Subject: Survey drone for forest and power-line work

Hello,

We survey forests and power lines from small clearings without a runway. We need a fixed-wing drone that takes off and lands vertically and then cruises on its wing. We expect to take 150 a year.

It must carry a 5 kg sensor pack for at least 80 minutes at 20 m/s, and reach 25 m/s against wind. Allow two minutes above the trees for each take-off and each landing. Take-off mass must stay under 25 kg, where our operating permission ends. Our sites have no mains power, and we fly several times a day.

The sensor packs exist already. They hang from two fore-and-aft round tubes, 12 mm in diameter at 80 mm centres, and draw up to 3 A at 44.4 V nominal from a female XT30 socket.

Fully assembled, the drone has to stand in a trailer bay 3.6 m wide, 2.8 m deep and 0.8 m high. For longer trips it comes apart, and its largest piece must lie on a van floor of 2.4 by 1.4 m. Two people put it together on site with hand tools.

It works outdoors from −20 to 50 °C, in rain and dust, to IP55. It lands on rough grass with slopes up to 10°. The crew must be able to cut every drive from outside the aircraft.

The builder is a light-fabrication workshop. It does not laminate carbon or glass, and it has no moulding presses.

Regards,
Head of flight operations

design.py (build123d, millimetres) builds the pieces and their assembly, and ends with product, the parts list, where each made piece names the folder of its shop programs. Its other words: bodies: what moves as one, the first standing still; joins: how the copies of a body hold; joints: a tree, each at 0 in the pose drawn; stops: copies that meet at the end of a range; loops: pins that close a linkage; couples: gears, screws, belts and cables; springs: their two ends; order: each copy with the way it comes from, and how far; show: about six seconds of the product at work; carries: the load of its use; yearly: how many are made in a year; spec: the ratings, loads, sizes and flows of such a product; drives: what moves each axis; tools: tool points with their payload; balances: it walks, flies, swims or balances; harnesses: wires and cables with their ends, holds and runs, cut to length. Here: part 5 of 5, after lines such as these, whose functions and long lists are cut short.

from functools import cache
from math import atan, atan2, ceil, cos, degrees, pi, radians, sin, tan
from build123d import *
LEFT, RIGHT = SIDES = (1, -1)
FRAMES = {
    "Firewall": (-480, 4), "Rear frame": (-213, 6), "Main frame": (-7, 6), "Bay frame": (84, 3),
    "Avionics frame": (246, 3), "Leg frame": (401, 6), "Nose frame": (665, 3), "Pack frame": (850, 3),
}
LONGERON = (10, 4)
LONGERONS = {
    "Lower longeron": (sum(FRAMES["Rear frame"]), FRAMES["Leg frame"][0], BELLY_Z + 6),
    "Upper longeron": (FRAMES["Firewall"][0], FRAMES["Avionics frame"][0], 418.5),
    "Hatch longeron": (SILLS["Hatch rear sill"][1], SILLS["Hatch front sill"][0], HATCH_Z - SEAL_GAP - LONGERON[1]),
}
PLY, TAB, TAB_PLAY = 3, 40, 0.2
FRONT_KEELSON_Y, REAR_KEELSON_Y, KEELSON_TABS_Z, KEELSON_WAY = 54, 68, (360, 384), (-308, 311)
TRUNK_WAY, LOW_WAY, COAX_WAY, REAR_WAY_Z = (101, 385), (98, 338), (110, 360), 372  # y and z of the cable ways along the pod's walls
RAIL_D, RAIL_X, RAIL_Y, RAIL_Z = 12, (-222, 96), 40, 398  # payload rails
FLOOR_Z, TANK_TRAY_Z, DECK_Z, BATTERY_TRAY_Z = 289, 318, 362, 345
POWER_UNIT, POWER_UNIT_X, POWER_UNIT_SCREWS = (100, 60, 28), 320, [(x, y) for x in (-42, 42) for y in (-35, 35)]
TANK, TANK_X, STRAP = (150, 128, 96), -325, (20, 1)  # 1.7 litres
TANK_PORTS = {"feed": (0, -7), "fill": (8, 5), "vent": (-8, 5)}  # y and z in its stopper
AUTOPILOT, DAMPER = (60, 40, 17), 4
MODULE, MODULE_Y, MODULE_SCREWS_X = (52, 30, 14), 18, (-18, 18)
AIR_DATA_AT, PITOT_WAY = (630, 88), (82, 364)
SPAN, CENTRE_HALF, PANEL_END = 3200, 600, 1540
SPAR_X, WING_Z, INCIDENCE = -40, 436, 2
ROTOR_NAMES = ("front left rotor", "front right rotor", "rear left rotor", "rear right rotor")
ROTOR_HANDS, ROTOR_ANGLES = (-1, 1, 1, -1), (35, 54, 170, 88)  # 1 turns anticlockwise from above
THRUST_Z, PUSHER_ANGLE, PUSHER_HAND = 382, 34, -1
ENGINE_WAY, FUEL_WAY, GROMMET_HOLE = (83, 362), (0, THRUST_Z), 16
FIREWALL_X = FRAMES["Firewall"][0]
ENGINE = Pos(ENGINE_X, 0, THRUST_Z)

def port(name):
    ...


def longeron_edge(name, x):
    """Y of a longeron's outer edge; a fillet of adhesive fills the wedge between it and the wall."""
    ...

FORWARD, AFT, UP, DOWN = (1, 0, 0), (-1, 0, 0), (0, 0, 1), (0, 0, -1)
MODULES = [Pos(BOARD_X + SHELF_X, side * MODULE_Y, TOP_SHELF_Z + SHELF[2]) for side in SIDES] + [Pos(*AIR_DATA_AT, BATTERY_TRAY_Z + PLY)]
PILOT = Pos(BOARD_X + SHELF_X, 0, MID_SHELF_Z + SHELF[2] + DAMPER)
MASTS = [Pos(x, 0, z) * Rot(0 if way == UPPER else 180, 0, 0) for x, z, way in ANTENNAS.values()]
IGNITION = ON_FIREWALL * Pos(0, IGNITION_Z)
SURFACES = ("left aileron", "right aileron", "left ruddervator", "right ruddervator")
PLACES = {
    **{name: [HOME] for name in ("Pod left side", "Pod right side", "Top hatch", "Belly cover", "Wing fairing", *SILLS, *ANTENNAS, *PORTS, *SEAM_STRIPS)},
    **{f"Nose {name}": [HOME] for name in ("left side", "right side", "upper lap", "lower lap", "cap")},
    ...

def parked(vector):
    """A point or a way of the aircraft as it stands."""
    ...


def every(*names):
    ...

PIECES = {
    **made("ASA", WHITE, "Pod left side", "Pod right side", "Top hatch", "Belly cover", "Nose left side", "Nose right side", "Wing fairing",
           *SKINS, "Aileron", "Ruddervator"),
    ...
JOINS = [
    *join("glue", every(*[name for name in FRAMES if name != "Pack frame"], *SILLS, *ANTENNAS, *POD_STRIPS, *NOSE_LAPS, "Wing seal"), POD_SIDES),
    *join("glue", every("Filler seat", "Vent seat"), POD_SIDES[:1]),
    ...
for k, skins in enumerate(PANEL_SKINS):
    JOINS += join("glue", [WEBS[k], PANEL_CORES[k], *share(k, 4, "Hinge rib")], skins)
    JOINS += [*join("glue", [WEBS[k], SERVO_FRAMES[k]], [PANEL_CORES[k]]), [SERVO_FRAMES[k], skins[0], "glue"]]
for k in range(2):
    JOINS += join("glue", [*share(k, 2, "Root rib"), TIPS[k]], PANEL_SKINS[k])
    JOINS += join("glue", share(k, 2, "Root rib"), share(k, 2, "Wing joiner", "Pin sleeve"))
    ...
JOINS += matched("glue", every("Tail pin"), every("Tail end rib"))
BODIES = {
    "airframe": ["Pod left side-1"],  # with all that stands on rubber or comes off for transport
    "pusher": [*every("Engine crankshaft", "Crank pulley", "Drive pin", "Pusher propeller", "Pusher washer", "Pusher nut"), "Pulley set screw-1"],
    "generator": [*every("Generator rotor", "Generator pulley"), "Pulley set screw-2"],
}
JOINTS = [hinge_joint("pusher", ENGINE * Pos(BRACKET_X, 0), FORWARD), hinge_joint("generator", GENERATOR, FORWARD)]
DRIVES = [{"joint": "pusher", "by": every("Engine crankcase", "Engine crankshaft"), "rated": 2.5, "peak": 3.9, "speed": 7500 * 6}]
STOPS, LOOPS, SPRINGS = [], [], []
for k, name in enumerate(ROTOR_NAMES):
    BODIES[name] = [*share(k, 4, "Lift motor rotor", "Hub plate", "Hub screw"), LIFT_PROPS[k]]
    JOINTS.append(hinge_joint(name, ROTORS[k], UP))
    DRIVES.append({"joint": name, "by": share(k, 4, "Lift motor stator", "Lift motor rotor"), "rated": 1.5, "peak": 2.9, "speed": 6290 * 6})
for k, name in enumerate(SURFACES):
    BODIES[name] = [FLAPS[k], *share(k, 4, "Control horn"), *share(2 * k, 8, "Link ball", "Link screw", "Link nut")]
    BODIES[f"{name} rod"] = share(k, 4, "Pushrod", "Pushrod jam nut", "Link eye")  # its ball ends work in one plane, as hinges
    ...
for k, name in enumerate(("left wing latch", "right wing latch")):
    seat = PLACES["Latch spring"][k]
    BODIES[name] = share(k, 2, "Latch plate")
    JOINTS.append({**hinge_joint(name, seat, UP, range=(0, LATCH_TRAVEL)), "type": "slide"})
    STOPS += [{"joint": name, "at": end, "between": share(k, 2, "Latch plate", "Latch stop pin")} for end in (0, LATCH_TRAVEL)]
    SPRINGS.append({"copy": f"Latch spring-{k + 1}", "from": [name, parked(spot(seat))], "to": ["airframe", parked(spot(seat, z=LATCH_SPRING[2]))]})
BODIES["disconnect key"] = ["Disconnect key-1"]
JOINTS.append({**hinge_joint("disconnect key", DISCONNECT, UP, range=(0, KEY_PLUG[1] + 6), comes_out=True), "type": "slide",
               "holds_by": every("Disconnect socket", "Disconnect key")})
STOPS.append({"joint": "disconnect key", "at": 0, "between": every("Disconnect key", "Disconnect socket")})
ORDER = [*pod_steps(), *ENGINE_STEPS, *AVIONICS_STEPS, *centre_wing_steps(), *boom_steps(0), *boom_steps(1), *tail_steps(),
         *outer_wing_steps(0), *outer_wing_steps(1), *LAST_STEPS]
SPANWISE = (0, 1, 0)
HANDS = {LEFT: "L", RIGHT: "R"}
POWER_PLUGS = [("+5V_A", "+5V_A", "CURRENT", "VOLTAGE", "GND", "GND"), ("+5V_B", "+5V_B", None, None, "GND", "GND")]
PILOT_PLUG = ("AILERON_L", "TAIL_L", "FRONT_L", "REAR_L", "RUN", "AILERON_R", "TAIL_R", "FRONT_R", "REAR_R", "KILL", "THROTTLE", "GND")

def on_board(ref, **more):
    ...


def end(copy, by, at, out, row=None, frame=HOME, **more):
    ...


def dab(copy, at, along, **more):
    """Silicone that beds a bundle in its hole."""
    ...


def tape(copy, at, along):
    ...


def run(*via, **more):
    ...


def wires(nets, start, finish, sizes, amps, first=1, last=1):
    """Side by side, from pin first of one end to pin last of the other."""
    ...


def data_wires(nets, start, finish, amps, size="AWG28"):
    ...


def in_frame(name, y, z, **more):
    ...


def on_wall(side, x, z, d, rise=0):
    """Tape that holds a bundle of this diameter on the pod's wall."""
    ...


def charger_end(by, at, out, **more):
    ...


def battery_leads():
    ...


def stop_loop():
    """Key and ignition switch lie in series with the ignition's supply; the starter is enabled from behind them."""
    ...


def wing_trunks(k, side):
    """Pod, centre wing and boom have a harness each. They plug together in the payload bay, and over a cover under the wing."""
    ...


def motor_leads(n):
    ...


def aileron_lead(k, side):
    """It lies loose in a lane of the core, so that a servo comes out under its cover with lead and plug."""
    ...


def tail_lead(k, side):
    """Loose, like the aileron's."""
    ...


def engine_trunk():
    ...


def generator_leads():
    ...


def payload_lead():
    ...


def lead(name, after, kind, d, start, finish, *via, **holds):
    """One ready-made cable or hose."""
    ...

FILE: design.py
def engine_leads():
    def tank(port):
        y, z = TANK_PORTS[port]
        return end("Fuel tank-1", "fitting", (-TANK[0] / 2 - 10, y, TANK[2] / 2 + z), AFT, frame=PLACES["Fuel tank"][0])

    def valve(name):
        return end(f"{name}-1", "fitting", (0, 0, -16), DOWN, frame=PLACES[name][0])

    sparks = [lead(f"Spark lead {HANDS[side]}", "Engine crankcase-1", "ignition cable", 5, end("Ignition module-1", "lead", (-side * 32, 7, 10), (-side, 0, 0), frame=IGNITION),
                   end(f"Spark plug cap-{k + 1}", "mould", (0, 24, 20), (0, 1, 0), frame=PLACES["Spark plug cap"][k]), 195, (-510, side * 84, 456), (-580, side * 126, 450))
              for k, side in enumerate(SIDES)]
    return [
        *sparks,
        lead("Hall sensor lead", "Engine crankcase-1", "3x0.14 cable", 3, end("Ignition module-1", "lead", (8, -9, 15), UP, frame=IGNITION),
             end("Engine crankcase-1", "lead", (-20, -25, 0), (0, RIGHT, 0), frame=ENGINE), 115, (-512, -14, 404), (-524, -42, 386)),
        lead("Fuel feed", "Engine crankcase-1", "petrol hose", 5, tank("feed"), end("Carburettor-1", "fitting", (-25, 22, 52), (0, LEFT, 0), frame=ENGINE),
             74, "wall", 150, (-514, 48, 392), (-548, 54, 426), wall=dab("Firewall grommet-3", (FIREWALL_X + 2, *FUEL_WAY), AFT)),
        lead("Fill hose", "@aft frames", "petrol hose", 5, tank("fill"), valve("Fuel filler"), 105, (-448, 30, 364), "keelson", 125, (-360, 78, 352),
             keelson=dab("Rear keelson-1", (-422, REAR_KEELSON_Y, 354), (1, 1.2, 0))),
        # The vent hose loops over the tank's top behind the wing, so that the tank cannot siphon; every barb has a spring clip
        lead("Vent hose", "@aft frames", "petrol hose", 5, tank("vent"), valve("Fuel vent"), 120, (-438, -14, 398), "top", 205, (-358, 72, 414), (-300, 80, 396),
             (-276, 78, 366), top=tape("Fuel tank-1", (TANK_X - 60, 24, TANK_TRAY_Z + PLY + TANK[2] + 3), (0.4, 1, 0)))]


def avionics_leads():
    length, width, _ = AUTOPILOT

    def port(pins, x, y):
        out = (1 if x > 0 else -1, 0, 0) if abs(x) == length / 2 else (0, 1 if y > 0 else -1, 0)
        return end("Autopilot-1", f"JST GH {pins}", (x, y, 7), out, (out[1], -out[0], 0), PILOT, keyed="labelled port")

    def link(name, start, finish, nets, amps, *via, size="AWG28", after="@top shelf"):
        return {"name": name, "after": after, "ends": {"pilot": start, "unit": finish}, "runs": [run("pilot", *via, "unit", cover="twisted")],
                "wires": data_wires(nets, "pilot", "unit", amps, size)}

    outputs = link("Outputs", port(12, -10, width / 2), on_board("J14"), [net if net != "KILL" else None for net in PILOT_PLUG], 0.1, 125, (164, 38, 402))
    outputs["ends"]["radio"] = end("Radio-1", "JST GH 2", (-8, -MODULE[1] / 2, 7), (0, RIGHT, 0), FORWARD, MODULES[1])
    outputs["runs"].append(run("unit", 185, (160, -10, 370), (166, -42, 404), "radio"))
    outputs["wires"] += wires(["KILL"], "radio", "unit", ["AWG28 silicone yellow"], [0.01], last=PILOT_PLUG.index("KILL") + 1)
    leads = [outputs]
    for k, (side, unit, amps) in enumerate(((LEFT, "Satellite receiver", 0.2), (RIGHT, "Radio", 0.8))):
        socket = end(f"{unit}-1", "JST GH 4", (MODULE[0] / 2, 0, 7), FORWARD, SPANWISE, MODULES[k], keyed="labelled port")
        leads += [link(f"Power {k + 1}", port(6, -length / 2, side * 9), on_board(f"J{12 + k}", keyed="labelled port"), POWER_PLUGS[k], 0.8,
                       135, (126, side * 14, 396), size="AWG26", after="Autopilot-1"),
                  link(f"{unit} lead", port(4, length / 2, side * 9), socket, ("+5V", f"TX{k + 1}", f"RX{k + 1}", "GND"), amps, 65, (226, side * 14, 432))]
    bus = ("+5V", "CAN_H", "CAN_L", "GND")
    air = link("Nose lead", port(4, 16, width / 2), end("Air data unit-1", "JST GH 4", (-MODULE[0] / 2, 0, 7), AFT, SPANWISE, MODULES[2]), bus, 0.06,
               170, (204, 70, 410), (247, 106, 404), "rear", 175, (404, 108, 404), "front", 165)
    air["holds"] = {"rear": on_wall(LEFT, 300, 404, 3), "front": on_wall(LEFT, 460, 404, 3)}
    charger = link("Power unit lead", port(4, 16, -width / 2), charger_end("JST GH 4", (-POWER_UNIT[0] / 2, -16), AFT), (None, "CAN2_H", "CAN2_L", "GND"), 0.01,
                   125, (214, -56, 410))
    hose = lead("Pitot hose", "@nose", "silicone hose", 4, end("Air data unit-1", "fitting", (MODULE[0] / 2, 0, 7), FORWARD, frame=MODULES[2]),
                end("Pitot probe-1", "fitting", (0, 0, -22), DOWN, frame=PLACES["Pitot probe"][0]), 400, (FRAMES["Pack frame"][0], *PITOT_WAY), (905, 72, 366))
    return [*leads, air, charger, hose]


def aerial_leads():
    def socket(unit, k, y):
        return end(f"{unit}-1", "SMA", (-MODULE[0] / 2, y, 7), AFT, frame=MODULES[k], keyed="labelled port", fitted_in_place=True)

    def pigtail(copy, k):
        return end(copy, "lead", (0, 0, -15), DOWN, frame=MASTS[k])

    def coax(name, start, finish, *via, **holds):
        return lead(name, "@top shelf", "coax RG178", 1.8, start, finish, *via, **holds)

    def along_wall(side):
        y, z = side * COAX_WAY[0], COAX_WAY[1]
        return {"bay": in_frame("Bay frame", y, z), "main": in_frame("Main frame", y, z), "payload": on_wall(side, -108, 364, 2),
                "frame": in_frame("Rear frame", side * TRUNK_WAY[0], REAR_WAY_Z + 9.8)}

    aft, rim = ("bay", 92, "main", 106, "payload", 110, "frame"), longeron_edge("Upper longeron", -320) - LONGERON[0]
    return [coax("Front aerial", socket("Satellite receiver", 0, -7), pigtail("Satellite antenna-1", 0), 60),
            coax("Rear aerial", socket("Satellite receiver", 0, 7), pigtail("Satellite antenna-2", 1), 165, (108, 70, 430), (106, 112, 390), *aft, 125, "tank", 150,
                 (-380, 40, 436), **along_wall(LEFT), tank=tape("Upper longeron-1", (-320, rim - 1.2, LONGERONS["Upper longeron"][2] + 2), AFT)),
            coax("Radio aerial", socket("Radio", 1, 0), pigtail("Radio antenna-1", 2), 175, (108, -70, 430), (106, -112, 390), *aft,
                 225, (-280, -98, 340), (KEELSON_WAY[0], -REAR_KEELSON_Y, KEELSON_WAY[1]), (-300, -20, 310), **along_wall(RIGHT))]


# PACKS       two protected 6S 9 Ah packs in series, 44.4 V, 400 Wh: 83 A in the hover, for five minutes, and 216 A for seconds
# VBAT, VBUS  behind the main disconnect, whose key is pulled from outside, at the nose
#             lift motors: an 80 A controller each, on the trunks; payload: J8, fused 3 A, to an XT30 socket in the payload bay
# GENERATOR   J7, fused 10 A: the power unit starts the engine with the lift rotors disarmed, 40 A a phase for a second and 2.4 N m at the crank;
#             then it charges at up to 5 A and 49.2 V, by the cells' voltages and temperatures
# +7V4_L, _R  two converters, 5 A each: the aileron and tail servo of one side, 4.8 A with both stalled
# +7V4_E      converter, 5 A: throttle; ignition through the stop loop (key and ignition switch) and RUN
# +5V_A, _B   two converters, 3 A each: autopilot, and from its ports satellite receiver, radio and air data unit
# KILL        the stop on the hand controller, from the radio straight to the board: it shorts the four lift commands and RUN
HARNESSES = [*battery_leads(), stop_loop(), *[trunk for k, side in enumerate(SIDES) for trunk in wing_trunks(k, side)],
             *[make(k, side) for make in (aileron_lead, tail_lead) for k, side in enumerate(SIDES)],
             *map(motor_leads, range(4)), engine_trunk(), *generator_leads(), payload_lead(), *engine_leads(), *avionics_leads(), *aerial_leads()]


def spin(lift, cruise):
    return {**{name: hand * 360 * lift for name, hand in zip(ROTOR_NAMES, ROTOR_HANDS)}, "pusher": PUSHER_HAND * 360 * cruise}


def steer(*angles):
    return dict(zip(SURFACES, angles))


product = {
    "name": "Twin-boom VTOL fixed-wing drone",
    "yearly": 150,
    "pieces": PIECES,
    "bodies": BODIES,
    "joins": JOINS,
    "joints": JOINTS,
    "stops": STOPS,
    "loops": LOOPS,
    "springs": SPRINGS,
    "couples": [{"follows": "generator", "drive": "pusher", "between": ["Generator pulley-1", "Crank pulley-1"], "belt": "Generator belt-1"}],
    "drives": DRIVES,
    "tools": [{"on": "Payload rail-1", "at": parked((SPAR_X, RAIL_Y, RAIL_Z - RAIL_D / 2)), "payload_kg": 5}],  # it hangs on both rails
    "balances": True,
    "carries": [{"on": every("Payload rail"), "newtons": 50}],
    "harnesses": HARNESSES,
    "order": ORDER,
    "show": [
        {"move": spin(4, 0), "seconds": 1.5, "steady": True},
        {"move": {**spin(7, 3), **steer(0, 0, 28, 28)}, "seconds": 1.2, "steady": True},
        {"move": {**spin(8, 6), **steer(22, -28, -20, 28)}, "seconds": 1.2, "steady": True},
        {"move": {**spin(8, 9), **steer(-28, 22, 28, -20)}, "seconds": 1.2, "steady": True},
        {"move": {**spin(10, 11), **steer(0, 0, 0, 0)}, "seconds": 1, "steady": True},
    ],
    "spec": {"grams": 18000, "size": [SPAN, None, 680], "volts": 44.4, "ip": 55, "celsius": [-20, 50], "use": "outdoor",
             "hot": {"Engine crankcase-1": 80, **dict.fromkeys(every("Engine cylinder"), 150), **dict.fromkeys(every("Silencer"), 200)}},
}
